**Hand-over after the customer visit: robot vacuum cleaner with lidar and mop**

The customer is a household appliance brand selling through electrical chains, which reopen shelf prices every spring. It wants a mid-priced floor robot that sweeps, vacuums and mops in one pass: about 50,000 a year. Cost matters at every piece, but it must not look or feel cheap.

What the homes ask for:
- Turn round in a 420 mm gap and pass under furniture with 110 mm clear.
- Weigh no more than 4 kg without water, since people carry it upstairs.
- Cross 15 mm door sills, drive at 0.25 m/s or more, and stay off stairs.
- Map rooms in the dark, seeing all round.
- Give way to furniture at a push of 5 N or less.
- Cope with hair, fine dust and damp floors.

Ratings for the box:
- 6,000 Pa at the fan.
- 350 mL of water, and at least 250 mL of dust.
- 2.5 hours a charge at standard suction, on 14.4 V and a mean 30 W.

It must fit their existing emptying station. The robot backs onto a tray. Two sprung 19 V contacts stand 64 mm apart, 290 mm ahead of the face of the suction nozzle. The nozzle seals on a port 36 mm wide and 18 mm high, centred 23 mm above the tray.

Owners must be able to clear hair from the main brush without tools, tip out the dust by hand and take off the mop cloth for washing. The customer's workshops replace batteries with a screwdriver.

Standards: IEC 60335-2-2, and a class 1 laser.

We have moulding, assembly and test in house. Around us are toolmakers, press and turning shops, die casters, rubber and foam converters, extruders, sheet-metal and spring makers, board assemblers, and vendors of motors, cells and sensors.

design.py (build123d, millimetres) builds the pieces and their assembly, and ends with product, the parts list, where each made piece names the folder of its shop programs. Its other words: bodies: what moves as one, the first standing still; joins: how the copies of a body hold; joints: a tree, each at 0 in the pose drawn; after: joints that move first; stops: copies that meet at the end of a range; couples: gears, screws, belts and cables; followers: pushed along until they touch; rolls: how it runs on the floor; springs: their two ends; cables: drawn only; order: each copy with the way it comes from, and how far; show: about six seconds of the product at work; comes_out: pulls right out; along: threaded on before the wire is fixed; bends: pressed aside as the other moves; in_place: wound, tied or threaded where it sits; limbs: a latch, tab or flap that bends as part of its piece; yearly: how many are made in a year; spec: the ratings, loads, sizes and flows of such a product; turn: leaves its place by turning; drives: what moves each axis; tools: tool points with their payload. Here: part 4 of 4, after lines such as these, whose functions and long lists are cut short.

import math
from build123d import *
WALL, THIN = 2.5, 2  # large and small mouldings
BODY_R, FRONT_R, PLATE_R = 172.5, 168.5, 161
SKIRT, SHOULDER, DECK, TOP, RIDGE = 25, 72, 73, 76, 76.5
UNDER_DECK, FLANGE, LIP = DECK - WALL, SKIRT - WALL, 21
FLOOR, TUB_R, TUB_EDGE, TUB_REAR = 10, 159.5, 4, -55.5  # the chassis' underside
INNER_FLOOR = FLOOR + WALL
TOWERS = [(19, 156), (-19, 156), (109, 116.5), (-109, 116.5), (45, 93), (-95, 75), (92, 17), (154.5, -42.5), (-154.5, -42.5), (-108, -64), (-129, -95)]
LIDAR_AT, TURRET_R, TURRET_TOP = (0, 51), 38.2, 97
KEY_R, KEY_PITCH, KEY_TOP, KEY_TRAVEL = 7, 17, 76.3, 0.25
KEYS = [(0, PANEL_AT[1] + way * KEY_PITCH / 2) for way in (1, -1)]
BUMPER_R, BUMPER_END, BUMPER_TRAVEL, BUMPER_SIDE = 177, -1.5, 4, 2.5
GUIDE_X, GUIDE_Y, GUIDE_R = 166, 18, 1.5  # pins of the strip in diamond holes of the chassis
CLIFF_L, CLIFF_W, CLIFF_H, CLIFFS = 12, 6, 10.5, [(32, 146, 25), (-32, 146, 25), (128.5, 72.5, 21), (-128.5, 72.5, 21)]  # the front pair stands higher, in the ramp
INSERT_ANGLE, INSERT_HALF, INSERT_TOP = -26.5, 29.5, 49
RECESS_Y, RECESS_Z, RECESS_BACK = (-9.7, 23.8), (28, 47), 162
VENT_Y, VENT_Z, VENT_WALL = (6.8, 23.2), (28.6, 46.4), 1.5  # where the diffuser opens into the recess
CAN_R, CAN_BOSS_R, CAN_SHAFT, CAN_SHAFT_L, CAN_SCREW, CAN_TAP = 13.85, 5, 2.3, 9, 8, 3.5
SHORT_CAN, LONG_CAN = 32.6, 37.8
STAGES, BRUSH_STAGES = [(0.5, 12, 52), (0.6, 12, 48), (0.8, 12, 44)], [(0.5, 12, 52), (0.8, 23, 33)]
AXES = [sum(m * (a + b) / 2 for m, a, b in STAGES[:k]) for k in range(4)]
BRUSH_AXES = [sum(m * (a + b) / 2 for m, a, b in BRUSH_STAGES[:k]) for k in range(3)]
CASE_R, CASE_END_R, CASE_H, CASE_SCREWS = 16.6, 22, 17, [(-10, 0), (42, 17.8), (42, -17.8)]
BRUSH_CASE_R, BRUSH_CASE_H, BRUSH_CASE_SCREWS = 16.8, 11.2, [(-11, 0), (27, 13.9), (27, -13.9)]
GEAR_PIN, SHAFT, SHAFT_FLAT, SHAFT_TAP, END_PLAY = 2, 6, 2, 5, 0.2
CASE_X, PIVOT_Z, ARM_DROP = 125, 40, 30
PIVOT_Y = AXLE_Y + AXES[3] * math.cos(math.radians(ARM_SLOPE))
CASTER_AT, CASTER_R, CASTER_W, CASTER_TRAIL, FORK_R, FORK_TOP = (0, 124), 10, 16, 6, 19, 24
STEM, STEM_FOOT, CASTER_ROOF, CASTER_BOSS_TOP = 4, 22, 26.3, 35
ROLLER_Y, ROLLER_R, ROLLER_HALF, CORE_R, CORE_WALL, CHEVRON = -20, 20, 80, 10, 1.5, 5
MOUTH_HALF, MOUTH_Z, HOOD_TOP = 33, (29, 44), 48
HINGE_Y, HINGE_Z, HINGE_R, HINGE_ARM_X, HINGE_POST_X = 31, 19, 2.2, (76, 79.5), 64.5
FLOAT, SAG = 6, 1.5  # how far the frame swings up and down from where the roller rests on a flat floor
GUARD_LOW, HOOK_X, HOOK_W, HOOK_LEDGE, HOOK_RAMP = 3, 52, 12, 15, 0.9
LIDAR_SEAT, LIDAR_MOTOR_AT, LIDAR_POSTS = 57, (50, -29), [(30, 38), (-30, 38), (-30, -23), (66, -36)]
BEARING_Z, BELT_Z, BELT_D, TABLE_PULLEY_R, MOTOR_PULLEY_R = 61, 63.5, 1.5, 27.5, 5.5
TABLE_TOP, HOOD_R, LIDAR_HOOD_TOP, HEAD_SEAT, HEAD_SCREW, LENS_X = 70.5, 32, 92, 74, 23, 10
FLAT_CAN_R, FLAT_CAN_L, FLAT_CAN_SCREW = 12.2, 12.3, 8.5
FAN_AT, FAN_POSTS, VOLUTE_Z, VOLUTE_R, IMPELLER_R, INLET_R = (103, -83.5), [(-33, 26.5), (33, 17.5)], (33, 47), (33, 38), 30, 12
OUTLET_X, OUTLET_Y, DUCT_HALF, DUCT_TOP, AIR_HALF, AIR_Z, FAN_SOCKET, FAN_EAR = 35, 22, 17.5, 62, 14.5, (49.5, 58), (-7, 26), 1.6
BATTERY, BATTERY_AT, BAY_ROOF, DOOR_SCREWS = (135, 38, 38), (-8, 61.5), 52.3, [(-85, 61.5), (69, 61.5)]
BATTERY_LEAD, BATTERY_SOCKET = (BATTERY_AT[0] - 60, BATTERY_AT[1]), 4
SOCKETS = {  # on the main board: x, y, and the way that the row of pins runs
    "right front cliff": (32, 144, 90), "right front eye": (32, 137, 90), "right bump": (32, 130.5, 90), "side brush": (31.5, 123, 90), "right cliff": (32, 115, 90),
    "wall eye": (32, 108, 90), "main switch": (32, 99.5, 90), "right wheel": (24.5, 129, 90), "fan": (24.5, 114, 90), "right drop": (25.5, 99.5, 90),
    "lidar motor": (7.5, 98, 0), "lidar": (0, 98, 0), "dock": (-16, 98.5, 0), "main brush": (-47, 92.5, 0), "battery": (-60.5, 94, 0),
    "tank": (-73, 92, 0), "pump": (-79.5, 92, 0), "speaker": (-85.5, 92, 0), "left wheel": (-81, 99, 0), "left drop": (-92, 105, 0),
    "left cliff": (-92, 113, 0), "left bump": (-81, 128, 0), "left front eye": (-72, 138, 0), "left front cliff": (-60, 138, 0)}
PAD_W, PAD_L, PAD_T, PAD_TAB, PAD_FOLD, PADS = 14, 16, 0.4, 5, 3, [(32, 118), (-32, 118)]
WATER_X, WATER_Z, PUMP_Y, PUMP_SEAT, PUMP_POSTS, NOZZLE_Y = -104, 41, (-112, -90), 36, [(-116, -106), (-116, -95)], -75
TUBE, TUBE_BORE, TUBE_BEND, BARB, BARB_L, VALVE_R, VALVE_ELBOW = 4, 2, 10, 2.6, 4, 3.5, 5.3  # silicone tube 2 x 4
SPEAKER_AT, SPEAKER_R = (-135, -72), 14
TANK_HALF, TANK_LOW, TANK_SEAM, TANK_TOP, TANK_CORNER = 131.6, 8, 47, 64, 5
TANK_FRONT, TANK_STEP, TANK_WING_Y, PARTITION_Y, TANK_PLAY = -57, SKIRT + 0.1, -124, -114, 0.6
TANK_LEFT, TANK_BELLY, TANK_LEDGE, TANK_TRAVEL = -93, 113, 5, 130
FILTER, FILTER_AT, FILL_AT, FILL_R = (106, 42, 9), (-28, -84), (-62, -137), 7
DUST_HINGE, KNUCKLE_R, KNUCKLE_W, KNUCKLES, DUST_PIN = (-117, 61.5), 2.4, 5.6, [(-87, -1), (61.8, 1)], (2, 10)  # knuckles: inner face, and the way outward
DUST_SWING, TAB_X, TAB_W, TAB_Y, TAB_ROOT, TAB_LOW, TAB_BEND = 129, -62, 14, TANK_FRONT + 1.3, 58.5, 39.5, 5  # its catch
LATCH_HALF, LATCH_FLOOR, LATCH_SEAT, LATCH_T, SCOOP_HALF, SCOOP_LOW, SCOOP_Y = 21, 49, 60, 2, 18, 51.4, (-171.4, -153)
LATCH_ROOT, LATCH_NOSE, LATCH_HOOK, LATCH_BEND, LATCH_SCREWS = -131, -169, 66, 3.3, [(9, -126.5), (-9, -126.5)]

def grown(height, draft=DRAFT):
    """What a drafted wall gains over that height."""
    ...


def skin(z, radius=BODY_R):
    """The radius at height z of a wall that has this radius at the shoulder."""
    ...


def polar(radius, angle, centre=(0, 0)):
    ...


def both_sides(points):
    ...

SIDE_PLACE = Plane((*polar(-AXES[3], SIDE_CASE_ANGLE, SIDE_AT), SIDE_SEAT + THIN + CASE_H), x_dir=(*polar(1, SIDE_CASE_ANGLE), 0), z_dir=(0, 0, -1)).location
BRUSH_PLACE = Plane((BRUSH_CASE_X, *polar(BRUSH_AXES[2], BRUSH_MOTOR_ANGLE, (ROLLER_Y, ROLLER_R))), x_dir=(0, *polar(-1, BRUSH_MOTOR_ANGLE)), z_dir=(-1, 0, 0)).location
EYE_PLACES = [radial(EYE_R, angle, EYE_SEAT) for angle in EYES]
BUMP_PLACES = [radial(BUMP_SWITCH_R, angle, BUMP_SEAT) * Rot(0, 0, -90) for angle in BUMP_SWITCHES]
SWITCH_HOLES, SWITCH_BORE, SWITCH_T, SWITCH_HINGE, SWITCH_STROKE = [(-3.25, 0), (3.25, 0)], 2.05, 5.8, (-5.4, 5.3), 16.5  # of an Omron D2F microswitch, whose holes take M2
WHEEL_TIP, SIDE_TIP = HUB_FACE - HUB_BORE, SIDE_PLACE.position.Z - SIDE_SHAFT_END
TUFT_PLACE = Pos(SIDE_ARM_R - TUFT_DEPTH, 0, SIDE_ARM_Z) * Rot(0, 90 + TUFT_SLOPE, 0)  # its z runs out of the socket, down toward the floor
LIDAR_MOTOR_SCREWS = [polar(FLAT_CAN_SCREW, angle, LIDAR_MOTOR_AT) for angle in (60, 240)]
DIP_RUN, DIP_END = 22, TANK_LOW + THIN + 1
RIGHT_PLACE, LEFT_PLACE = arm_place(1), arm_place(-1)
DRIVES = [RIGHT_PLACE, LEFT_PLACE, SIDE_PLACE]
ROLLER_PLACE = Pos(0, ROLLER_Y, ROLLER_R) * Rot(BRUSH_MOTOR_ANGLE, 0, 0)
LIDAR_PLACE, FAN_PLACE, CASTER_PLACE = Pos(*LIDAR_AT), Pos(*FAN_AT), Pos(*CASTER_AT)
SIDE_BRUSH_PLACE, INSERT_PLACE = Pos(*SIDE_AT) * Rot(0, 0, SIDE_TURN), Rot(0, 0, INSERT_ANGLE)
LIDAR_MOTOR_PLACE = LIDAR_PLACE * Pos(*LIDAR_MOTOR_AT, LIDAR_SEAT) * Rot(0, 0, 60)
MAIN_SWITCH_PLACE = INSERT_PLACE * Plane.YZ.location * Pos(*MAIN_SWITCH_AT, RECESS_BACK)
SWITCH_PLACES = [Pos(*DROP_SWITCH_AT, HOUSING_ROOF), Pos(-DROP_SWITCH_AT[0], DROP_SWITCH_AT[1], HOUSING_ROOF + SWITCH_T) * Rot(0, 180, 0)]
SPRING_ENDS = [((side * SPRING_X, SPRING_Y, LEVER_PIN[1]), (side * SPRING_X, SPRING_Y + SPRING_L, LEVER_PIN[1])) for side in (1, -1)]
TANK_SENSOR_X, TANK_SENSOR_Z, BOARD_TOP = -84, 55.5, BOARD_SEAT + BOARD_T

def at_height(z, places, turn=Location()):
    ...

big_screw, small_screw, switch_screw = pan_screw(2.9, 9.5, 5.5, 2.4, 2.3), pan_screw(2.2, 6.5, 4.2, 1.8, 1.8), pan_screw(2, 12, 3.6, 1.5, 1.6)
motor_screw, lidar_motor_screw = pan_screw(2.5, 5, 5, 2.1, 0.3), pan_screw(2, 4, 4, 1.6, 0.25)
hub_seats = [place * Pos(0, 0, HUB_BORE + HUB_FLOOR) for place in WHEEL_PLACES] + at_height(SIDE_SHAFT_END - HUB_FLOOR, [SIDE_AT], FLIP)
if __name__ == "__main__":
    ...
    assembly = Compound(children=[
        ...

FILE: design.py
        *[place * small_screw for place in at_height(LATCH_SEAT + LATCH_T, LATCH_SCREWS)],  # Latch screw
        *[LIDAR_PLACE * place * small_screw for place in at_height(HEAD_SEAT + 1.2, both_sides([(HEAD_SCREW, 0)]))],  # Head screw
        *[place * Pos(*SWITCH_HOLES[1], SWITCH_T) * switch_screw for place in BUMP_PLACES],  # Switch screw
        *[place * Pos(0, y, THIN) * motor_screw for place in [*DRIVES, BRUSH_PLACE] for y in (CAN_SCREW, -CAN_SCREW)],  # Motor screw
        *[place * motor_screw for place in hub_seats],  # Hub screw
        *[LIDAR_PLACE * place * lidar_motor_screw for place in at_height(LIDAR_SEAT + THIN, LIDAR_MOTOR_SCREWS)],  # Lidar motor screw
    ])


# The product
WHITE, BLACK, GREY, BLUE = "#f4f4f4 plastic", "#1c1c1e plastic", "#b4b6b8 plastic", "#8db8c8 clear plastic"
UP, DOWN, AHEAD, BACK, RIGHT, LEFT = [0, 0, 1], [0, 0, -1], [0, 1, 0], [0, -1, 0], [1, 0, 0], [-1, 0, 0]


def made(material, finish, *names, **more):
    return {name: {"folder": name.lower().replace(" ", "_"), "material": material, "finish": finish, **more} for name in names}


def bought(unit, name, material, finish, grams, **more):
    return {name: {"bought": unit, "material": material, "finish": finish, "grams": grams, **more}}


def motor(unit, name, grams, shaft_grams, thread, pitch, places):
    threads = [{"male": False, "d": thread, "pitch": pitch, "from": [x, y, 0], "to": [x, y, -CAN_TAP]} for x, y in places]
    return {**bought(unit, name, "steel", "zinc steel", grams - shaft_grams, threads=threads), **bought(unit, name + " shaft", "steel", "steel", shaft_grams)}


def tapped(tip, way):
    return [{"male": False, "d": 2.5, "pitch": 0.45, "from": [0, 0, tip], "to": [0, 0, tip + way * SHAFT_TAP]}]


def bearing(unit, name, grams, material="stainless steel 420"):
    return {**bought(unit, name + " inner ring", material, "steel", grams * 0.35), **bought(unit, name + " outer ring", material, "steel", grams * 0.65)}


def copies(name, *numbers):
    return [f"{name}-{n}" for n in numbers or (1,)]


def each(*names):
    return [name + "-1" for name in names]


def put(names, way=UP, travel=100, **more):
    return {"put": [names] if isinstance(names, str) else names, "from": way, "travel": travel, **more}


def spot(place, *point):
    return list((place * Pos(*point)).position)


def heading(place, *way):
    return [a - b for a, b in zip(spot(place, *way), spot(place, 0, 0, 0))]


def hinge(name, on, at, axis, **more):
    return {"name": name, "type": "hinge", "on": on, "moves": name, "at": list(at), "axis": axis, **more}


def rings(name, *numbers):
    return copies(name + " inner ring", *numbers) + copies(name + " outer ring", *numbers)


# The three gear drives: copy number, name, the body of the case, the last axis, motor, cover
UNITS = [(1, "right", "right arm", "right wheel", "Wheel motor-1", "Right arm cover-1"), (2, "left", "left arm", "left wheel", "Wheel motor-2", "Left arm cover-1"),
         (3, "side", "chassis", "side brush", "Side brush motor-1", "Side drive cover-1")]
CAN_THREADS = (2.5, 0.45, [(0, CAN_SCREW), (0, -CAN_SCREW)])
bodies, joints, couples, joins, drive_steps = {"chassis": []}, [], [], [], []
for (n, name, carrier, last, can, cover), place in zip(UNITS, DRIVES):
    rotor, pair, outward, inward = can.replace("motor", "motor shaft"), (2 * n - 1, 2 * n), heading(place, 0, 0, 1), heading(place, 0, 0, -1)
    train = [f"{name} rotor", f"{name} first gear", f"{name} second gear", last]
    gears = [f"{piece}-{n}" for piece in ("Motor pinion", "First cluster gear", "Second cluster gear", "Output gear")]
    case, shaft, screws = f"Gear case-{n}", f"Output shaft-{n}" if n < 3 else "Side output shaft-1", copies("Case screw", 3 * n - 2, 3 * n - 1, 3 * n)
    bodies.setdefault(carrier, []).extend([case, cover, can, *screws, *copies("Motor screw", *pair), *copies("Gear pin", *pair), *copies("Small bearing outer ring", *pair)])
    bodies.update({train[0]: [rotor, gears[0]], train[1]: [gears[1]], train[2]: [gears[2]], last: [gears[3], shaft, f"Hub screw-{n}", *copies("Small bearing inner ring", *pair)]})
    joints += [hinge(axis, carrier, spot(place, x, 0, CASE_H / 2), RIGHT if n < 3 else UP) for axis, x in zip(train, AXES)]
    couples += [{"follows": train[k], "drive": train[k + 1], "ratio": -wheel / pinion_teeth, "between": gears[k:k + 2]} for k, (_, pinion_teeth, wheel) in list(enumerate(STAGES))[::-1]]
    joins += [[a, b, "press"] for a, b in [(gears[0], rotor), (gears[3], shaft), *((pin, case) for pin in copies("Gear pin", *pair)), *((ring, shaft) for ring in copies("Small bearing inner ring", *pair)),
                                           *zip(copies("Small bearing outer ring", *pair), (case, cover))]]
    drive_steps.append([{"put": [case]}, put([can, rotor], inward, 40), put(copies("Motor screw", *pair), outward, 25), put(gears[0], outward, 20), put(copies("Gear pin", *pair), outward, 25),
                        *(put(g, outward, 25) for g in gears[1:3]),
                        {"group": f"{name} output", "steps": [{"put": [shaft]}, put(gears[3], outward, 30), put(rings("Small bearing", pair[0]), inward, 20), put(rings("Small bearing", pair[1]), outward, 20)]},
                        put(f"@{name} output", outward, 40), put(cover, outward, 30), put(screws, outward, 15)])
    if n < 3:
        bodies[last] += [f"Wheel hub-{n}", f"Tyre-{n}"]
        joins += [[f"Tyre-{n}", f"Wheel hub-{n}", "press"]]  # stretched over the hub's keys
        drive_steps[-1] += [{"group": f"{name} tyred wheel", "steps": [{"put": [f"Wheel hub-{n}"]}, put(f"Tyre-{n}", outward, 25)]}, put(f"@{name} tyred wheel", inward, 50), put(f"Hub screw-{n}", inward, 20)]

TANK_PIECES = each("Tank base", "Tank top", "Fill plug", "Emptying duct", "Emptying flap", "Inlet flap", "Tank latch", "Tank valve", "Dip tube", "Mop plate", "Mop cloth")
FRAME_PIECES = each("Brush frame", "Brush guard", "Guard lip", "Brush gear case", "Brush gear cover", "Brush motor", "Brush gear pin", "Brush bearing outer ring", "Roller end cap")
ROLLER_PIECES = each("Roller tube", "Roller blades", "Drive plug", "Idle plug", "Brush gear", "Brush bearing inner ring")
BRUSH_AXLE = [spot(BRUSH_PLACE, x, 0, BRUSH_CASE_H / 2) for x in BRUSH_AXES]
SWAY_ARM = 1000
BUMPER_SWAY = math.degrees(1 / (SWAY_ARM / BUMPER_SIDE + 2 * GUIDE_X / BUMPER_TRAVEL))  # until a pin meets its diamond
INSERT_OUT = [*polar(1, INSERT_ANGLE), 0]
BLOWER = "brushless DC motor with blower, 14.4 V 40 W, 6000 Pa, 30000 rpm, with ball bearings, Hall sensor and driver"
MICROSWITCH, TACT_SWITCH = "snap-action limit switch with lever, 12.8 x 6.5 x 5.8, 3 A", "surface-mount key switch 6 x 6 x 5, 1.6 N"
# The four lever switches: name, copy, the piece that works it, place
LEVERS = [(f"{side} {use.lower()} lever", f"{use} switch lever-{n}", cam, place) for use, cams, places in
          (("Drop", each("Right arm cover", "Left arm cover"), SWITCH_PLACES), ("Bump", each("Bumper", "Bumper"), BUMP_PLACES)) for n, side, cam, place in zip((1, 2), ("right", "left"), cams, places)]


def lead(colour, diameter, *corners, ends_on="chassis", body="chassis"):
    """Straight runs between the corners, with bends of over three diameters' radius."""
    points = [Vector(*corner) for corner in corners]
    ways = [(b - a).normalized() for a, b in zip(points, points[1:])]
    through = [(points[0], ways[0])]
    for corner, before, after in zip(points[1:], ways, ways[1:]):
        tangent = grown(3.3 * diameter, before.get_angle(after) / 2)
        through += [(corner - before * tangent, before), (corner + after * tangent, after)]
    return {"d": diameter, "finish": colour + " plastic", "through": [[body, list(at), list(way)] for at, way in through] + [[ends_on, list(points[-1]), list(ways[-1])]]}


def cable(socket, diameter, height, *corners, **more):
    """Several cores in one sleeve, which rises from its socket on the main board to that height."""
    x, y, _ = SOCKETS[socket]
    return lead("black", diameter, (x, y, BOARD_TOP + 4), (x, y, height), *corners, **more)


def wires(socket, diameter, height, corners, tails, pitch=0, **more):
    """A red, a black and maybe a yellow wire side by side; each has its own last corners."""
    x, y, row = SOCKETS[socket]
    steps = [(k - (len(tails) - 1) / 2) * (pitch or 1.1 * diameter) for k in range(len(tails))]
    return [lead(colour, diameter, (*polar(step, row, (x, y)), BOARD_TOP + 4), (*polar(step, row, (x, y)), height + step), *((u, v, w + step) for u, v, w in corners), *tail, **more)
            for colour, step, tail in zip(("red", "black", "yellow"), steps, tails)]


def onto(point, height):
    """Comes down on a terminal from that height."""
    return [(*point[:2], height), tuple(point)]


def battery_lead(colour, diameter, side, height):
    """From a JST VH plug, with slack that lets the pack come out of its bay before its plug is pulled."""
    pin, x, y = polar(3.96 * side, 0, SOCKETS["battery"][:2]), BATTERY_LEAD[0] + 3 * side, BATTERY_LEAD[1]
    return lead(colour, diameter, (*pin, BOARD_TOP + 4), (*pin, UNDER_DECK - 2), (x + 13, y - 33, height), (x, y - 33, height), *onto((x, y, BATTERY_TOP), height))


def switch_tails(place, height):
    return [onto([*spot(place, x, -4, SWITCH_T / 2)[:2], spot(place, 0, 0, SWITCH_T / 2)[2] + 0.6], height + k) for k, x in enumerate((-5.08, 0))]


def wheel_tails(place, side):
    """Two for the motor; the third is a sleeve with the encoder's cores."""
    return [[spot(place, x, side * y, -SHORT_CAN - 5) for x in (-30, -12)] for y in (3, 0, -3)]


def can_tails(place, length):
    return [[spot(place, 0, y, -length - reach) for reach in (9, 3)] for y in (9, -9)]


CLIFF_SOCKETS, EYE_SOCKETS = [(x, y, top + 5) for x, y, top in CLIFFS], [spot(place, 0, 0, 12) for place in EYE_PLACES]
SIDE_TERMINALS = sorted(spot(SIDE_PLACE, 0, y, -SHORT_CAN - 1.5) for y in (9, -9))
LIDAR_TERMINALS = sorted(spot(LIDAR_MOTOR_PLACE, 0, y, -FLAT_CAN_L - 1.5) for y in (8, -8))
UNDER_LIDAR, BATTERY_TOP = (BAY_ROOF + THIN + LIDAR_SEAT) / 2, FLOOR + THIN + BATTERY[2] + BATTERY_SOCKET

# Rails, all on the main board:
#   VSYS 14.4 V (12 to 16.8): battery pack, through a 10 A plug and fuse and a P-MOSFET that the main switch works. 2.1 A (30 W) over a run at standard suction, 9 A with all at their peak
#   +5V, 1.5 A: step-down converter from VSYS.  +3V3, 0.5 A: linear regulator from +5V.  Lidar head, sensors and amplifier are switched off while the controller sleeps
#   DOCK 19 V, 1 A: charging pads, through a 2 A fuse and a diode to a BQ24650 charger (0.85 A, 16.8 V, thermistor), which needs neither the controller nor the main switch
# Loads and inputs, each by the socket and cable of its name:
#   wheel motors: VSYS, a DRV8870 bridge each, limited to 1.6 A; their Hall encoders: switched +3V3, in the same cable
#   main brush (2 A) and side brush (0.5 A): VSYS, a bridge each, whose limit and shunt tell the controller of a jam.  Fan: VSYS, 2.8 A, own driver, PWM and tacho
#   lidar motor (0.1 A) and pump (0.2 A): +5V, low-side MOSFETs.  Lidar head: switched +5V and data through its coil board
#   speaker: PAM8302 amplifier on +5V.  Cliff sensors, eyes and tank sensor: switched +3V3, controller inputs
#   bump and drop switches: controller inputs. The keys stand on the board; either one has the controller stop all motors, and the main switch cuts VSYS
CABLES = [
    battery_lead("red", 1.8, 1, 68), battery_lead("black", 1.8, -1, 63),  # AWG 18, thin wall
    battery_lead("yellow", 0.9, 0, 60),  # thermistor
    *wires("dock", 1.2, 60, [], [[(-17, 89, 59), (-17, 89, 24), *onto((-32, 111.5, INNER_FLOOR + PAD_T), 24)], [(-15, 89, 60.5), (-15, 89, 24), (21, 93, 24), *onto((32, 111.5, INNER_FLOOR + PAD_T), 24)]]),
    *wires("right wheel", 1.2, 66.5, [(44, 108, 66.5), (87.4, 88, 66.5)], wheel_tails(RIGHT_PLACE, 1), ends_on="right arm"),
    *wires("left wheel", 1.2, 63, [(-87.4, 83, 63)], wheel_tails(LEFT_PLACE, -1), ends_on="left arm"),
    cable("fan", 2.4, 63.5, (44, 103.5, 63.5), (66, 98, 63.5), (76, 60, 63.5), (78, -36, 63.5), *onto(spot(FAN_PLACE, *FAN_SOCKET, VOLUTE_Z[1] + 3), 63.5)),
    *wires("main brush", 1.4, 60, [(-47, 40, 60), (-38, 14, 60)], can_tails(BRUSH_PLACE, LONG_CAN), ends_on="brush frame"),
    *wires("side brush", 1, 68, [], [[SIDE_TERMINALS[0]], [(50, 136, 68.3), SIDE_TERMINALS[1]]]),
    *wires("lidar", 0.9, 60.5, [], [[(x, 91.5, 60.5), (x, 86, UNDER_LIDAR), *onto((x, LIDAR_AT[1], LIDAR_SEAT + THIN), UNDER_LIDAR)] for x in (-2, 0, 2)], pitch=1.25),  # soldered to the coil board
    *wires("lidar motor", 1, 60, [(8, 92, 60), (8, 86, UNDER_LIDAR), (8, 31, UNDER_LIDAR), (16, 26, 43.2)], [[LIDAR_TERMINALS[0]], [(40, 18, 43.2), LIDAR_TERMINALS[1]]]),
    *wires("pump", 1, 65, [(-81, -42, 65), (-100, -55, 65)], [onto((WATER_X + x, sum(PUMP_Y) / 2, WATER_Z + 9), 62) for x in (2, -2)]),
    *wires("speaker", 1, 67.5, [(-84, -40, 67.5), (-100, -51, 67.5), (-120, -53, 62)], [onto((SPEAKER_AT[0] + x, SPEAKER_AT[1] + 8.9, SKIRT + 3.9), 50) for x in (1.4, -1.4)]),
    *wires("tank", 0.9, 62, [(-77, -35, 62)], [onto((TANK_SENSOR_X + x, TANK_FRONT + 5.8, TANK_SENSOR_Z + 1.8), 62) for x in (-2, 0, 2)], pitch=1.25),
    *wires("main switch", 1, 59.5, [(48, 100.5, 59.5), (70, 96, 59.5), (81, 60, 59.5), (84, -48, 59.5), (126, -54, 59.5)], [onto(spot(MAIN_SWITCH_PLACE, x, 0.75, -3.5), 56) for x in (2, -2)]),
    *wires("right drop", 1, 67.5, [(48, 100.5, 67.5), (112, 68, 67.5)], switch_tails(SWITCH_PLACES[0], 66.5)),
    *wires("left drop", 1, 67.5, [(-114, 68, 67.5)], switch_tails(SWITCH_PLACES[1], 66.5)),
    *wires("right bump", 1, 60, [(43, 142, 60), (62, 144.5, 60)], switch_tails(BUMP_PLACES[0], 50)),
    *wires("left bump", 1, 60, [], switch_tails(BUMP_PLACES[1], 58)),
    cable("right front cliff", 1.4, 59, (42, 147, 59), (42, 147, 36), *onto(CLIFF_SOCKETS[0], 36)),
    cable("left front cliff", 1.4, 59, (-49.5, 147, 59), (-49.5, 147, 36), *onto(CLIFF_SOCKETS[1], 36)),
    cable("right cliff", 1.4, 60, (46, 108, 60), (100, 90, 56), *onto(CLIFF_SOCKETS[2], 50)),
    cable("left cliff", 1.4, 60, (-104, 98, 60), *onto(CLIFF_SOCKETS[3], 50)),
    cable("wall eye", 1.4, 69, (120, 84, 69), (147, 63, 63.5), *onto(EYE_SOCKETS[0], 60)),
    cable("right front eye", 1.4, 63, (45, 147, 63), *onto(EYE_SOCKETS[1], 63)),
    cable("left front eye", 1.4, 62, *onto(EYE_SOCKETS[2], 62)),
]

product = {
    "name": "Robot vacuum cleaner with lidar and mop",
    "yearly": 50000,
    "pieces": {
        **made("ABS", WHITE, "Upper shell", "Top plate", "Turret cap", "Key panel", "Key", "Bumper"),
        **made("ABS", GREY, "Turret ring", "Key bezel"),
        **made("ABS", BLACK, "Chassis", "Bumper strip", "Flank insert", "Battery door", "Gear case", "Right arm cover", "Left arm cover", "Side drive cover", "Right wheel housing", "Left wheel housing",
               "Brush frame", "Hinge cap", "Brush guard", "Brush gear case", "Roller tube", "Drive plug", "Idle plug",
               "Lidar base", "Lidar turntable", "Lidar hood", "Fan duct", "Dust door", "Dust lid", "Emptying duct"),
        **made("ABS", BLUE, "Tank base", "Mop plate"),  # clear grade (MABS)
        **made("ABS", "#35474d clear plastic", "Tank top"),  # smoked clear grade (MABS)
        **made("acetal (POM)", "#ece8dc plastic", "Motor pinion", "Second cluster gear", "Brush gear", "Lidar pulley"),
        **made("acetal (POM)", BLACK, "Wheel hub", "Caster fork", "Roller end cap", "Tank latch"),
        **made("PA6", "#d8d2bc plastic", "First cluster gear", "Output gear", "Brush cluster gear", "Caster roller"),
        **made("PA6", BLACK, "Side brush hub", "Brush gear cover"),
        **made("PC", "#2a2a2c plastic", "Bumper window", flexible=True),  # dyed to pass infrared
        **made("rubber NR", "black rubber", "Tyre"),
        **made("rubber EPDM", "black rubber", "Rubbing strip", "Guard lip", "Emptying flap", "Inlet flap", "Fan pad"),
        **made("TPU", "#8a8d90 plastic", "Roller blades"),
        **made("silicone", "grey rubber", "Fill plug", "Water coupling", "Bellows"),
        **made("foam", "black foam", "Battery pad", "Inlet seal", "Duct seal", "Bin seal", "Door gasket", "Lid gasket", "Filter seal", "Exhaust foam"),
        **made("felt", "grey felt", "Felt washer"),
        **made("fabric", "#2c3f48 fabric", "Mop cloth"),
        **made("aluminium 1050-H14", "#dcdcde aluminium", "Turret disc"),
        **made("stainless spring steel 301", "stainless steel", "Bumper spring", flexible=True),
        **made("spring steel", "zinc steel", "Wheel spring"),
        **made("cold-heading steel C10C", "zinc steel", "Caster stem"),
        **made("stainless steel 430", "stainless steel", "Output shaft", threads=tapped(WHEEL_TIP, 1)), **made("stainless steel 430", "stainless steel", "Side output shaft", threads=tapped(SIDE_TIP, -1)),
        **made("brass C260", "nickel", "Charging pad", set=True),
        **made("FR4", "green", "Main board"),
        **motor("brushed DC motor 360 with Hall encoder, 14.4 V, 6500 rpm, knurled shaft, suppressed with 100 nF", "Wheel motor", 66, 4, *CAN_THREADS),
        **motor("brushed DC motor 360, 14.4 V, 9000 rpm, knurled shaft, suppressed with 100 nF", "Side brush motor", 56, 1.4, *CAN_THREADS),
        **motor("brushed DC motor 385, 12 V, 9500 rpm, knurled shaft, suppressed with 100 nF", "Brush motor", 76, 1.5, *CAN_THREADS),
        **motor("brushed DC motor 300, 5 V, 3500 rpm, knurled shaft, suppressed with 100 nF", "Lidar motor", 22, 0.45, 2, 0.4, both_sides([(FLAT_CAN_SCREW, 0)])),
        **bought(BLOWER, "Blower housing", "PBT-GF30", "#e8e8e4 plastic", 120), **bought(BLOWER, "Blower impeller", "PBT-GF30", BLACK, 35),
        **bought("laser triangulation ranging head 5 V 1.5 W, class 1, with optical encoder and receiving coil", "Lidar ranging head", "PC", BLACK, 32),
        **bought("induction coil board 5 V 2 W with optical data link, on a soldered lead with a keyed plug", "Lidar coil board", "FR4", "copper", 6),
        **bought("round drive belt 1.5 mm, endless, 215 long, silicone 50 Shore A", "Lidar belt", "silicone", "black rubber", 0.5, flexible=True),  # 6 % stretch, 0.3 N a strand
        **bought("lithium-ion battery pack 14.4 V 6.4 Ah, 4S2P 18650, with protection board, thermistor and keyed socket", "Battery pack", "lithium cells", "#1f6fd0 plastic", 415),
        **bought("solenoid water pump 5 V 1 W with check valve", "Water pump", "acetal (POM)", GREY, 14),
        **bought("self-closing water valve with 7 mm spigot and a barb for 2 mm tube, opened by 3 kPa of suction", "Tank valve", "ABS", WHITE, 0.4),
        **bought("silicone tube 2 x 4, 48 long", "Dip tube", "silicone", "clear", 0.5, tube=TUBE), **bought("silicone tube 2 x 4, 27 long", "Feed tube", "silicone", "clear", 0.3, tube=TUBE),
        **bought("filter cartridge 106 x 42 x 9: mesh, foam and pleated H11 paper in a frame", "Filter", "paper", "white", 14),
        **bought("nylon bristle strip, 156 long", "Bristle strip", "PA6", BLACK, 3),
        **bought("nylon bristle tuft with ferrule", "Bristle tuft", "PA6", "#303032 plastic", 0.5, flexible=True),
        **bought("infrared cliff sensor 3.3 V with socket", "Cliff sensor", "PC", BLACK, 1.5),
        **bought("infrared wall and dock sensor 3.3 V with socket", "Infrared sensor", "PC", BLACK, 1.5),
        **bought("Hall switch board 3.3 V with socket", "Tank sensor", "FR4", "green", 0.5),
        **bought("voice speaker 28 x 5, 8 ohm, 1 W", "Speaker", "zinc steel", "zinc steel", 5.5),
        **bought(MICROSWITCH, "Drop switch", "pbt", BLACK, 0.5), **bought(MICROSWITCH, "Drop switch lever", "stainless steel 301", "stainless steel", 0.1),
        **bought(MICROSWITCH, "Bump switch", "pbt", BLACK, 0.5), **bought(MICROSWITCH, "Bump switch lever", "stainless steel 301", "stainless steel", 0.1),
        **bought(TACT_SWITCH, "Key switch", "PA6", BLACK, 0.25), **bought(TACT_SWITCH, "Key switch button", "acetal (POM)", GREY, 0.03),
        **bought("latching push switch 8.5 x 8.5, 30 V 0.1 A, with cap", "Main switch", "PA6", BLACK, 0.8),

        **bought("latching push switch 8.5 x 8.5, 30 V 0.1 A, with cap", "Main switch cap", "ABS", "#333335 plastic", 0.2),
        **bearing("stainless ball bearing MR106ZZ, 6 x 10 x 3", "Small bearing", 0.7), **bearing("stainless ball bearing 6700ZZ, 10 x 15 x 4", "Brush bearing", 1.9),
        **bearing("BEARING 6805", "Lidar bearing", 21, "steel"),
        "Gear pin": {"bought": "ISO2338 2x16"}, "Brush gear pin": {"bought": "ISO2338 2x12"}, **bought("steel pin 3 x 24, knurled at one end", "Caster axle", "steel", "zinc steel", 1.3),  # its knurl isn't drawn
        **bought("stainless pin 2 x 10, knurled at one end", "Door pin", "stainless steel 304", "stainless steel", 0.2),  # its knurl isn't drawn
        "Stem clip": {"bought": "DIN6799 3.2"}, "Tank magnet": {"bought": "MAGNET 6x3"},
        **{f"{use} screw": {"bought": "ISO7045 M2.5x5", "material": "stainless steel 304", "finish": "stainless steel"} for use in ("Motor", "Hub")},  # with a locking patch
        "Lidar motor screw": {"bought": "ISO7045 M2x4"},  # with a locking patch
        "Switch screw": {"bought": "TAPPING 2x12"},
        **{f"{use} screw": {"bought": "TAPPING 2.9x9.5"} for use in ("Shell", "Housing", "Lidar", "Board", "Fan", "Hinge")},
        **{f"{use} screw": {"bought": "TAPPING 2.2x6.5"} for use in ("Case", "Brush case", "Side drive", "Turret", "Strip", "Door", "Pump", "Spring", "Sensor", "Latch", "Head")},
    },
    "bodies": {
        **bodies,
        "side brush": bodies["side brush"] + ["Side brush hub-1", *copies("Bristle tuft", 1, 2, 3, 4)],
        "caster": each("Caster fork", "Caster stem", "Caster axle", "Stem clip"),
        "caster roller": each("Caster roller"),
        "brush frame": FRAME_PIECES + ["Small bearing outer ring-7", *copies("Motor screw", 7, 8), *copies("Brush case screw", 1, 2, 3, 4, 5)],
        "brush rotor": ["Brush motor shaft-1", "Motor pinion-4"],
        "brush idler": each("Brush cluster gear"),
        "main brush": ROLLER_PIECES + ["Small bearing inner ring-7", *copies("Bristle strip", 1, 2)],
        "lidar": each("Lidar turntable", "Lidar hood", "Lidar ranging head", "Lidar bearing outer ring") + copies("Head screw", 1, 2),
        "lidar rotor": each("Lidar motor shaft", "Lidar pulley"),
        "fan": each("Blower impeller"),
        "bumper": each("Bumper", "Bumper window", "Rubbing strip", "Bumper strip") + copies("Strip screw", *range(1, 7)),
        "tank": TANK_PIECES + copies("Latch screw", 1, 2) + copies("Door pin", 1, 2),
        "dust door": each("Dust door", "Door gasket", "Dust lid", "Lid gasket", "Filter", "Filter seal", "Tank magnet"),
        "power key": ["Key-1", "Key switch button-1"],
        "home key": ["Key-2", "Key switch button-2"],
        **{name: [lever_copy] for name, lever_copy, _, _ in LEVERS},
    },
    "joins": joins + [
        *([a + "-1", b + "-1", "glue"] for a, b in [
            ("Turret ring", "Upper shell"), ("Key bezel", "Upper shell"), ("Key panel", "Key bezel"), ("Rubbing strip", "Bumper"), ("Guard lip", "Brush guard"), ("Lidar coil board", "Lidar base"),
            ("Emptying duct", "Tank base"), ("Tank magnet", "Dust door"), ("Drive plug", "Roller tube"), ("Idle plug", "Roller tube"), ("Lidar hood", "Lidar turntable"), ("Tank valve", "Tank base"),
            ("Speaker", "Chassis"), ("Tank sensor", "Chassis"), ("Main switch", "Flank insert"),
            ("Brush bearing outer ring", "Brush gear case"), ("Lidar bearing inner ring", "Lidar base"), ("Lidar bearing outer ring", "Lidar turntable"),
            ("Top plate", "Upper shell"), ("Turret disc", "Turret cap"), ("Bumper window", "Bumper"), ("Fan pad", "Chassis"), ("Felt washer", "Chassis"),  # by double-sided tape
            ("Inlet seal", "Blower housing"), ("Exhaust foam", "Blower housing"), ("Duct seal", "Fan duct"), ("Bin seal", "Chassis"), ("Door gasket", "Dust door"), ("Lid gasket", "Dust lid"), ("Filter seal", "Filter"),
            ("Emptying flap", "Emptying duct"), ("Inlet flap", "Tank base"),  # along the upper edge only, about which the air swings them open
            ("Mop cloth", "Mop plate")]),  # by hook tape, so that it comes off for washing
        *([pad_copy, "Battery pack-1", "glue"] for pad_copy in copies("Battery pad", 1, 2)),
        *([strip, "Roller blades-1", "glue"] for strip in copies("Bristle strip", 1, 2)),
        *([sensor, "Chassis-1", "glue"] for sensor in copies("Cliff sensor", 1, 2, 3, 4)),
        *([a + "-1", b + "-1", "press"] for a, b in [
            ("Caster stem", "Caster fork"), ("Caster axle", "Caster fork"), ("Brush gear pin", "Brush gear case"), ("Brush bearing inner ring", "Brush gear"), ("Roller blades", "Roller tube"),
            ("Lidar pulley", "Lidar motor shaft"), ("Lid gasket", "Dust door"), ("Filter seal", "Dust door"), ("Fill plug", "Tank top"), ("Water coupling", "Water pump"),
            ("Dip tube", "Tank valve"), ("Feed tube", "Water pump"), ("Feed tube", "Chassis"), ("Bellows", "Chassis")]),  # rails and sill squeeze the bellows' flange
        *([pin, "Tank top-1", "press"] for pin in copies("Door pin", 1, 2)),
        ["Motor pinion-4", "Brush motor shaft-1", "press"], ["Small bearing inner ring-7", "Idle plug-1", "press"], ["Small bearing outer ring-7", "Roller end cap-1", "press"],
        *([tuft_copy, "Side brush hub-1", "press"] for tuft_copy in copies("Bristle tuft", 1, 2, 3, 4)),
        *([contact, "Chassis-1", "stake"] for contact in copies("Charging pad", 1, 2)),  # two tabs are folded over
        *([tact, "Main board-1", "solder"] for tact in copies("Key switch", 1, 2)),
        ["Tank top-1", "Tank base-1", "weld"],  # ultrasonic; the energy director is drawn as moulded, where it melts into the base
        ["Brush guard-1", "Brush frame-1", "snap"], ["Mop plate-1", "Tank base-1", "snap"],  # both pull off over their ramps
    ],
    "joints": [
        *(hinge(f"{name} arm", "chassis", (side * CASE_X, PIVOT_Y, PIVOT_Z), RIGHT, range=[0, ARM_DROP], lifted=True) for name, side in (("right", 1), ("left", -1))),
        *joints,
        hinge("caster", "chassis", (*CASTER_AT, CASTER_ROOF), UP),
        hinge("caster roller", "caster", (0, CASTER_AT[1] - CASTER_TRAIL, CASTER_R), RIGHT),
        hinge("brush frame", "chassis", (0, HINGE_Y, HINGE_Z), LEFT, range=[-SAG, FLOAT], holds_by="load", lifted=True),  # the floor carries it; it sinks below 0 only over a dip, or when the robot is lifted
        *(hinge(name, "brush frame", at, LEFT) for name, at in zip(("brush rotor", "brush idler", "main brush"), BRUSH_AXLE)),
        hinge("lidar", "chassis", (*LIDAR_AT, BELT_Z), UP),
        hinge("lidar rotor", "chassis", spot(LIDAR_MOTOR_PLACE, 0, 0, 0), UP),
        hinge("fan", "chassis", (*FAN_AT, VOLUTE_Z[0]), DOWN),
        *(hinge(name, "chassis", spot(place, *SWITCH_HINGE, SWITCH_T / 2), heading(place, 0, 0, -1), range=[0, SWITCH_STROKE]) for name, _, _, place in LEVERS),
        {"name": "bumper", "type": "turn-slide", "on": "chassis", "moves": "bumper", "at": [0, GUIDE_Y - SWAY_ARM, SKIRT], "axis": BACK, "about": UP,
         "range": {"slide": [0, BUMPER_TRAVEL], "turn": [-BUMPER_SWAY, BUMPER_SWAY]}, "after": {"bumper.slide": BUMPER_TRAVEL / 2}},
        {"name": "tank", "type": "slide", "on": "chassis", "moves": "tank", "at": [0, TANK_WING_Y, TANK_STEP], "axis": BACK, "range": [0, TANK_TRAVEL], "comes_out": True, "after": {"latch": LATCH_BEND}},
        hinge("dust door", "tank", (0, *DUST_HINGE), RIGHT, range=[0, DUST_SWING], holds_by=["Dust door-1", "Tank base-1"], after={"latch": LATCH_BEND, "tank": TANK_TRAVEL, "door catch": TAB_BEND}),
        *({"name": name, "type": "slide", "on": "chassis", "moves": name, "at": [*at, KEY_TOP], "axis": DOWN, "range": [0, KEY_TRAVEL]} for name, at in zip(("power key", "home key"), KEYS)),
    ],
    "limbs": [
        {"name": "latch", "of": "Tank latch-1", "box": [[-LATCH_HALF, -BODY_R, LATCH_FLOOR], [LATCH_HALF, LATCH_ROOT - 1, TOP]], "at": [0, LATCH_ROOT - 1, LATCH_SEAT + LATCH_T / 2], "axis": RIGHT, "range": [0, LATCH_BEND]},
        {"name": "door catch", "of": "Dust door-1", "box": [[TAB_X - TAB_W, TAB_Y - 0.5, TAB_LOW - 1], [TAB_X + TAB_W, TAB_Y + 3, TAB_ROOT - 0.5]], "at": [TAB_X, TAB_Y + 0.9, TAB_ROOT - 0.5], "axis": RIGHT, "range": [0, TAB_BEND]},
    ],
    "stops": [
        *({"joint": f"{name} arm", "at": at, "between": [f"{name.title()} arm cover-1", f"{name.title()} wheel housing-1"]} for name in ("right", "left") for at in (0, ARM_DROP)),
        {"joint": "brush frame", "at": -SAG, "between": ["Brush frame-1", "Chassis-1"]}, {"joint": "brush frame", "at": FLOAT, "between": ["Brush frame-1", "Upper shell-1"]},
        {"joint": "dust door", "at": DUST_SWING, "between": ["Dust door-1", "Tank top-1"]},
        *({"joint": "bumper.slide", "at": at, "between": ["Bumper strip-1", "Chassis-1"]} for at in (0, BUMPER_TRAVEL)),
    ],
    "couples": couples + [
        {"follows": "brush idler", "drive": "main brush", "ratio": -BRUSH_STAGES[1][2] / BRUSH_STAGES[1][1], "between": ["Brush cluster gear-1", "Brush gear-1"]},
        {"follows": "brush rotor", "drive": "brush idler", "ratio": -BRUSH_STAGES[0][2] / BRUSH_STAGES[0][1], "between": ["Motor pinion-4", "Brush cluster gear-1"]},
        {"follows": "lidar rotor", "drive": "lidar", "between": ["Lidar pulley-1", "Lidar turntable-1"], "belt": "Lidar belt-1"},
    ],
    "springs": [{"copy": f"Wheel spring-{n}", "from": ["chassis", list(ends[0])], "to": [f"{name} arm", list(ends[1])]} for n, name, ends in zip((1, 2), ("right", "left"), SPRING_ENDS)],
    "followers": [{"joint": name, "between": [lever_copy, cam], "toward": -1} for name, lever_copy, cam, _ in LEVERS],
    "bends": [["Bumper spring-1", "Bumper-1"], ["Bellows-1", "Brush frame-1"]],
    # Rated torques are the motors' (6, 5, 8 and 0.6 mN m) through their gearing, at 0.9 a stage
    "drives": [
        *({"joint": f"{name} wheel", "by": [f"Wheel motor-{n}", f"Wheel motor shaft-{n}"], "rated": 0.28, "peak": 0.9, "speed": 520, "brake": False} for n, name in ((1, "right"), (2, "left"))),
        {"joint": "side brush", "by": ["Side brush motor-1", "Side brush motor shaft-1"], "rated": 0.23, "peak": 0.35, "speed": 780, "brake": False},
        {"joint": "main brush", "by": ["Brush motor-1", "Brush motor shaft-1"], "rated": 0.04, "peak": 0.15, "speed": 7800, "brake": False},
        {"joint": "lidar", "by": ["Lidar motor-1", "Lidar motor shaft-1"], "rated": 0.0025, "peak": 0.01, "speed": 2160, "brake": False},
        {"joint": "fan", "by": ["Blower housing-1", "Blower impeller-1"], "rated": 0.01, "peak": 0.02, "speed": 180000, "brake": False},
    ],
    "tools": [{"on": "Tank base-1", "at": [0, PARTITION_Y, TANK_STEP], "payload_kg": 0.35}],  # the water
    "rolls": {"along": AHEAD, "wheels": [["right wheel", "Tyre-1"], ["left wheel", "Tyre-2"], ["caster roller", "Caster roller-1"]]},
    "cables": CABLES,
    "order": [
        {"put": ["Chassis-1"]},
        put(copies("Charging pad", 1, 2), DOWN, 20),
        {"group": "caster unit", "steps": [{"put": ["Caster fork-1"]}, put("Caster stem-1", DOWN, 40), put("Caster roller-1", DOWN, 30), put("Caster axle-1", RIGHT, 40)]},
        put("@caster unit", DOWN, 45), put("Stem clip-1", LEFT, 10),
        put(copies("Cliff sensor", 1, 2, 3, 4) + copies("Infrared sensor", 1, 2, 3) + each("Speaker", "Felt washer", "Fan pad", "Bumper spring", "Tank sensor")),
        *(put([f"Bump switch-{n}", f"Bump switch lever-{n}"]) for n in (1, 2)),
        {"group": "pump unit", "steps": [{"put": ["Water pump-1"]}, put("Water coupling-1", BACK, 20), put("Feed tube-1", AHEAD, 20)]}, put("@pump unit"),
        put(copies("Sensor screw", 1, 2, 3) + copies("Spring screw", 1, 2) + copies("Pump screw", 1, 2) + copies("Switch screw", 1, 2)),
        *({"group": f"{unit[1]} drive", "steps": steps} for unit, steps in zip(UNITS, drive_steps)),
        put("@right drive"), put("@left drive"), put("@side drive"),
        put(each("Right wheel housing", "Left wheel housing")), put(copies("Housing screw", *range(1, 7)) + copies("Side drive screw", 1, 2, 3)),
        *(put([f"Drop switch-{n}", f"Drop switch lever-{n}"]) for n in (1, 2)), put(copies("Wheel spring", 1, 2)),
        {"group": "brush unit", "steps": [
            {"put": ["Brush frame-1"]},
            {"group": "brush case", "steps": [
                {"put": ["Brush gear case-1"]}, put(each("Brush motor", "Brush motor shaft"), RIGHT, 30), put(copies("Motor screw", 7, 8), LEFT, 20), put("Motor pinion-4", LEFT, 20),
                put("Brush gear pin-1", LEFT, 20), put(rings("Brush bearing"), LEFT, 20)]},
            put("@brush case", LEFT, 60), put(copies("Brush case screw", 4, 5), LEFT, 20),
            put("Brush cluster gear-1", LEFT, 20), put("Brush gear-1", LEFT, 25), put("Brush gear cover-1", LEFT, 15), put(copies("Brush case screw", 1, 2, 3), LEFT, 15), put("Bellows-1", BACK, 20)]},
        put("@brush unit"), put(copies("Hinge cap", 1, 2)), put(copies("Hinge screw", 1, 2)), put("Bin seal-1", BACK, 150),
        {"group": "blower", "steps": [{"put": each("Blower housing", "Blower impeller")}, put("Inlet seal-1"), put("Exhaust foam-1", RIGHT, 15)]}, put("@blower"),
        {"group": "duct", "steps": [{"put": ["Fan duct-1"]}, put("Duct seal-1", LEFT, 15)]}, put("@duct"), put(copies("Fan screw", 1, 2)),
        {"group": "flank", "steps": [{"put": ["Flank insert-1"]}, put(each("Main switch", "Main switch cap"), INSERT_OUT, 25)]}, put("@flank"),
        {"group": "board", "steps": [{"put": ["Main board-1"]}, *(put([f"Key switch-{n}", f"Key switch button-{n}"]) for n in (1, 2))]}, put("@board"), put(copies("Board screw", 1, 2, 3, 4)),
        {"group": "lidar unit", "steps": [
            {"put": ["Lidar base-1"]}, put(each("Lidar motor", "Lidar motor shaft"), DOWN, 30), put(copies("Lidar motor screw", 1, 2)), put("Lidar pulley-1"), put("Lidar coil board-1"),
            {"group": "turntable", "steps": [{"put": ["Lidar turntable-1"]}, put(rings("Lidar bearing"), DOWN, 20)]}, put("@turntable"),
            {"put": ["Lidar belt-1"], "in_place": "wound"},  # it is endless, and is stretched over both pulleys
            put("Lidar ranging head-1"), put(copies("Head screw", 1, 2)), put("Lidar hood-1")]},
        put("@lidar unit"), put(copies("Lidar screw", 1, 2, 3, 4)),
        {"group": "top", "steps": [
            {"put": ["Upper shell-1"]}, put("Turret cap-1"), put(copies("Turret screw", 1, 2, 3)), put(each("Turret ring", "Turret disc", "Key bezel")),
            put("Top plate-1"), put(copies("Key", 1, 2)), put("Key panel-1")]},
        put("@top"), put(copies("Shell screw", *range(1, len(TOWERS) + 1)), DOWN),
        {"group": "bumper unit", "steps": [{"put": ["Bumper-1"]}, put(each("Bumper window", "Rubbing strip"), AHEAD, 190)]},
        put("@bumper unit", AHEAD, 190), put("Bumper strip-1", DOWN), put(copies("Strip screw", *range(1, 7)), DOWN),
        {"group": "battery", "steps": [{"put": ["Battery pack-1"]}, put(copies("Battery pad", 1, 2))]}, put("@battery", DOWN), put("Battery door-1", DOWN), put(copies("Door screw", 1, 2), DOWN),
        {"group": "roller", "steps": [
            {"put": ["Roller tube-1"]}, put("Roller blades-1", RIGHT, 170), put("Drive plug-1", LEFT, 20), put("Idle plug-1", RIGHT, 20),
            *(put(f"Bristle strip-{n}", heading(ROLLER_PLACE, 0, way, 0), 30) for n, way in ((1, -1), (2, 1))),
            {"group": "end cap", "steps": [{"put": ["Roller end cap-1"]}, put(rings("Small bearing", 7), LEFT, 15)]}, put("@end cap", RIGHT, 15)]},
        {"put": ["@roller"], "turn": {"at": [-ROLLER_HALF - 2.3, ROLLER_Y, ROLLER_R], "axis": AHEAD, "angle": 8}, "path": [[8, 0, -1], [0, 0, -50]]},  # into the finished robot, as its user does
        {"group": "guard", "steps": [{"put": ["Brush guard-1"]}, put("Guard lip-1", DOWN)]}, put("@guard", DOWN),
        {"group": "side brush unit", "steps": [{"put": ["Side brush hub-1"]}, *(put(f"Bristle tuft-{k + 1}", heading(SIDE_BRUSH_PLACE * Rot(0, 0, 90 * k) * TUFT_PLACE, 0, 0, 1), 15) for k in range(4))]}, put("@side brush unit", DOWN), put("Hub screw-3", DOWN),
        {"group": "tank unit", "steps": [
            {"put": ["Tank base-1"]}, put("Emptying duct-1", BACK), put("Emptying flap-1", BACK), put("Inlet flap-1"), put("Tank valve-1", AHEAD),
            {"put": ["Dip tube-1"], "path": [[BARB_L + 1, 0, 0], [0, 0, 50]]}, put("Tank top-1"), put(each("Fill plug", "Tank latch")), put(copies("Latch screw", 1, 2)),
            {"group": "door", "steps": [
                {"put": ["Dust door-1"]}, put("Door gasket-1", DOWN), put("Tank magnet-1"),
                {"group": "cartridge", "steps": [{"put": ["Filter-1"]}, put("Filter seal-1", DOWN, 20)]}, put("@cartridge"),
                {"group": "lid", "steps": [{"put": ["Dust lid-1"]}, put("Lid gasket-1", DOWN)]}, put("@lid")]},
            {"put": ["@door"], "path": [[0, 1.5, 0], [0, 0, 50]]}, put("Door pin-1", LEFT, 15), put("Door pin-2", RIGHT, 25),
            {"group": "mop", "steps": [{"put": ["Mop plate-1"]}, put("Mop cloth-1", DOWN)]}, put("@mop", DOWN)]},
        put("@tank unit", BACK, 140),
    ],
    "show": [
        {"move": {"power key": KEY_TRAVEL}, "seconds": 0.2},
        {"move": {"power key": 0, "lidar": 720, "fan": 1440}, "seconds": 0.8, "steady": True},
        {"move": {"roll": 400, "lidar": 2880, "fan": 5760, "main brush": 2160, "side brush": 1080}, "seconds": 2.2, "steady": True},
        {"move": {"roll": 410, "bumper.slide": BUMPER_TRAVEL, "lidar": 3240, "fan": 6480, "main brush": 2520, "side brush": 1260}, "seconds": 0.4, "steady": True},
        {"move": {"roll": 200, "bumper.slide": 0, "brush frame": FLOAT, "lidar": 4680, "fan": 9360, "main brush": 3960, "side brush": 1980}, "seconds": 1.3, "steady": True},
        {"move": {"brush frame": 0, "lidar": 5040, "fan": 10080, "latch": LATCH_BEND}, "seconds": 0.4},
        {"move": {"tank": TANK_TRAVEL}, "seconds": 0.7},
        {"move": {"door catch": TAB_BEND}, "seconds": 0.1},
        {"move": {"dust door": DUST_SWING}, "seconds": 0.6},
    ],
    "spec": {
        "size": [2 * skin(SKIRT, BUMPER_R), None, TURRET_TOP], "volts": 14.4, "watts": 30, "run_hours": 2.5,
        "grams": 3200,
        "flows": [  # dirty air from the floor to the bin's flap, clean air from the filter out into the flank's recess, and water from the tank's floor to the nozzle over the mop
            {"of": "air", "in": [0, ROLLER_Y - 13, GUARD_LOW + 1], "out": [0, TANK_FRONT - 1, sum(MOUTH_Z) / 2], "bore": 5},
            {"of": "air", "in": [*FILTER_AT, TANK_TOP - 4], "out": spot(INSERT_PLACE, RECESS_BACK - 1, VENT_Y[1] - 4, sum(VENT_Z) / 2), "bore": 4},
            {"of": "water", "in": [WATER_X + DIP_RUN, TANK_WING_Y - VALVE_ELBOW, DIP_END + 1], "out": [WATER_X, NOZZLE_Y, LIP], "bore": 0.9}]},
}
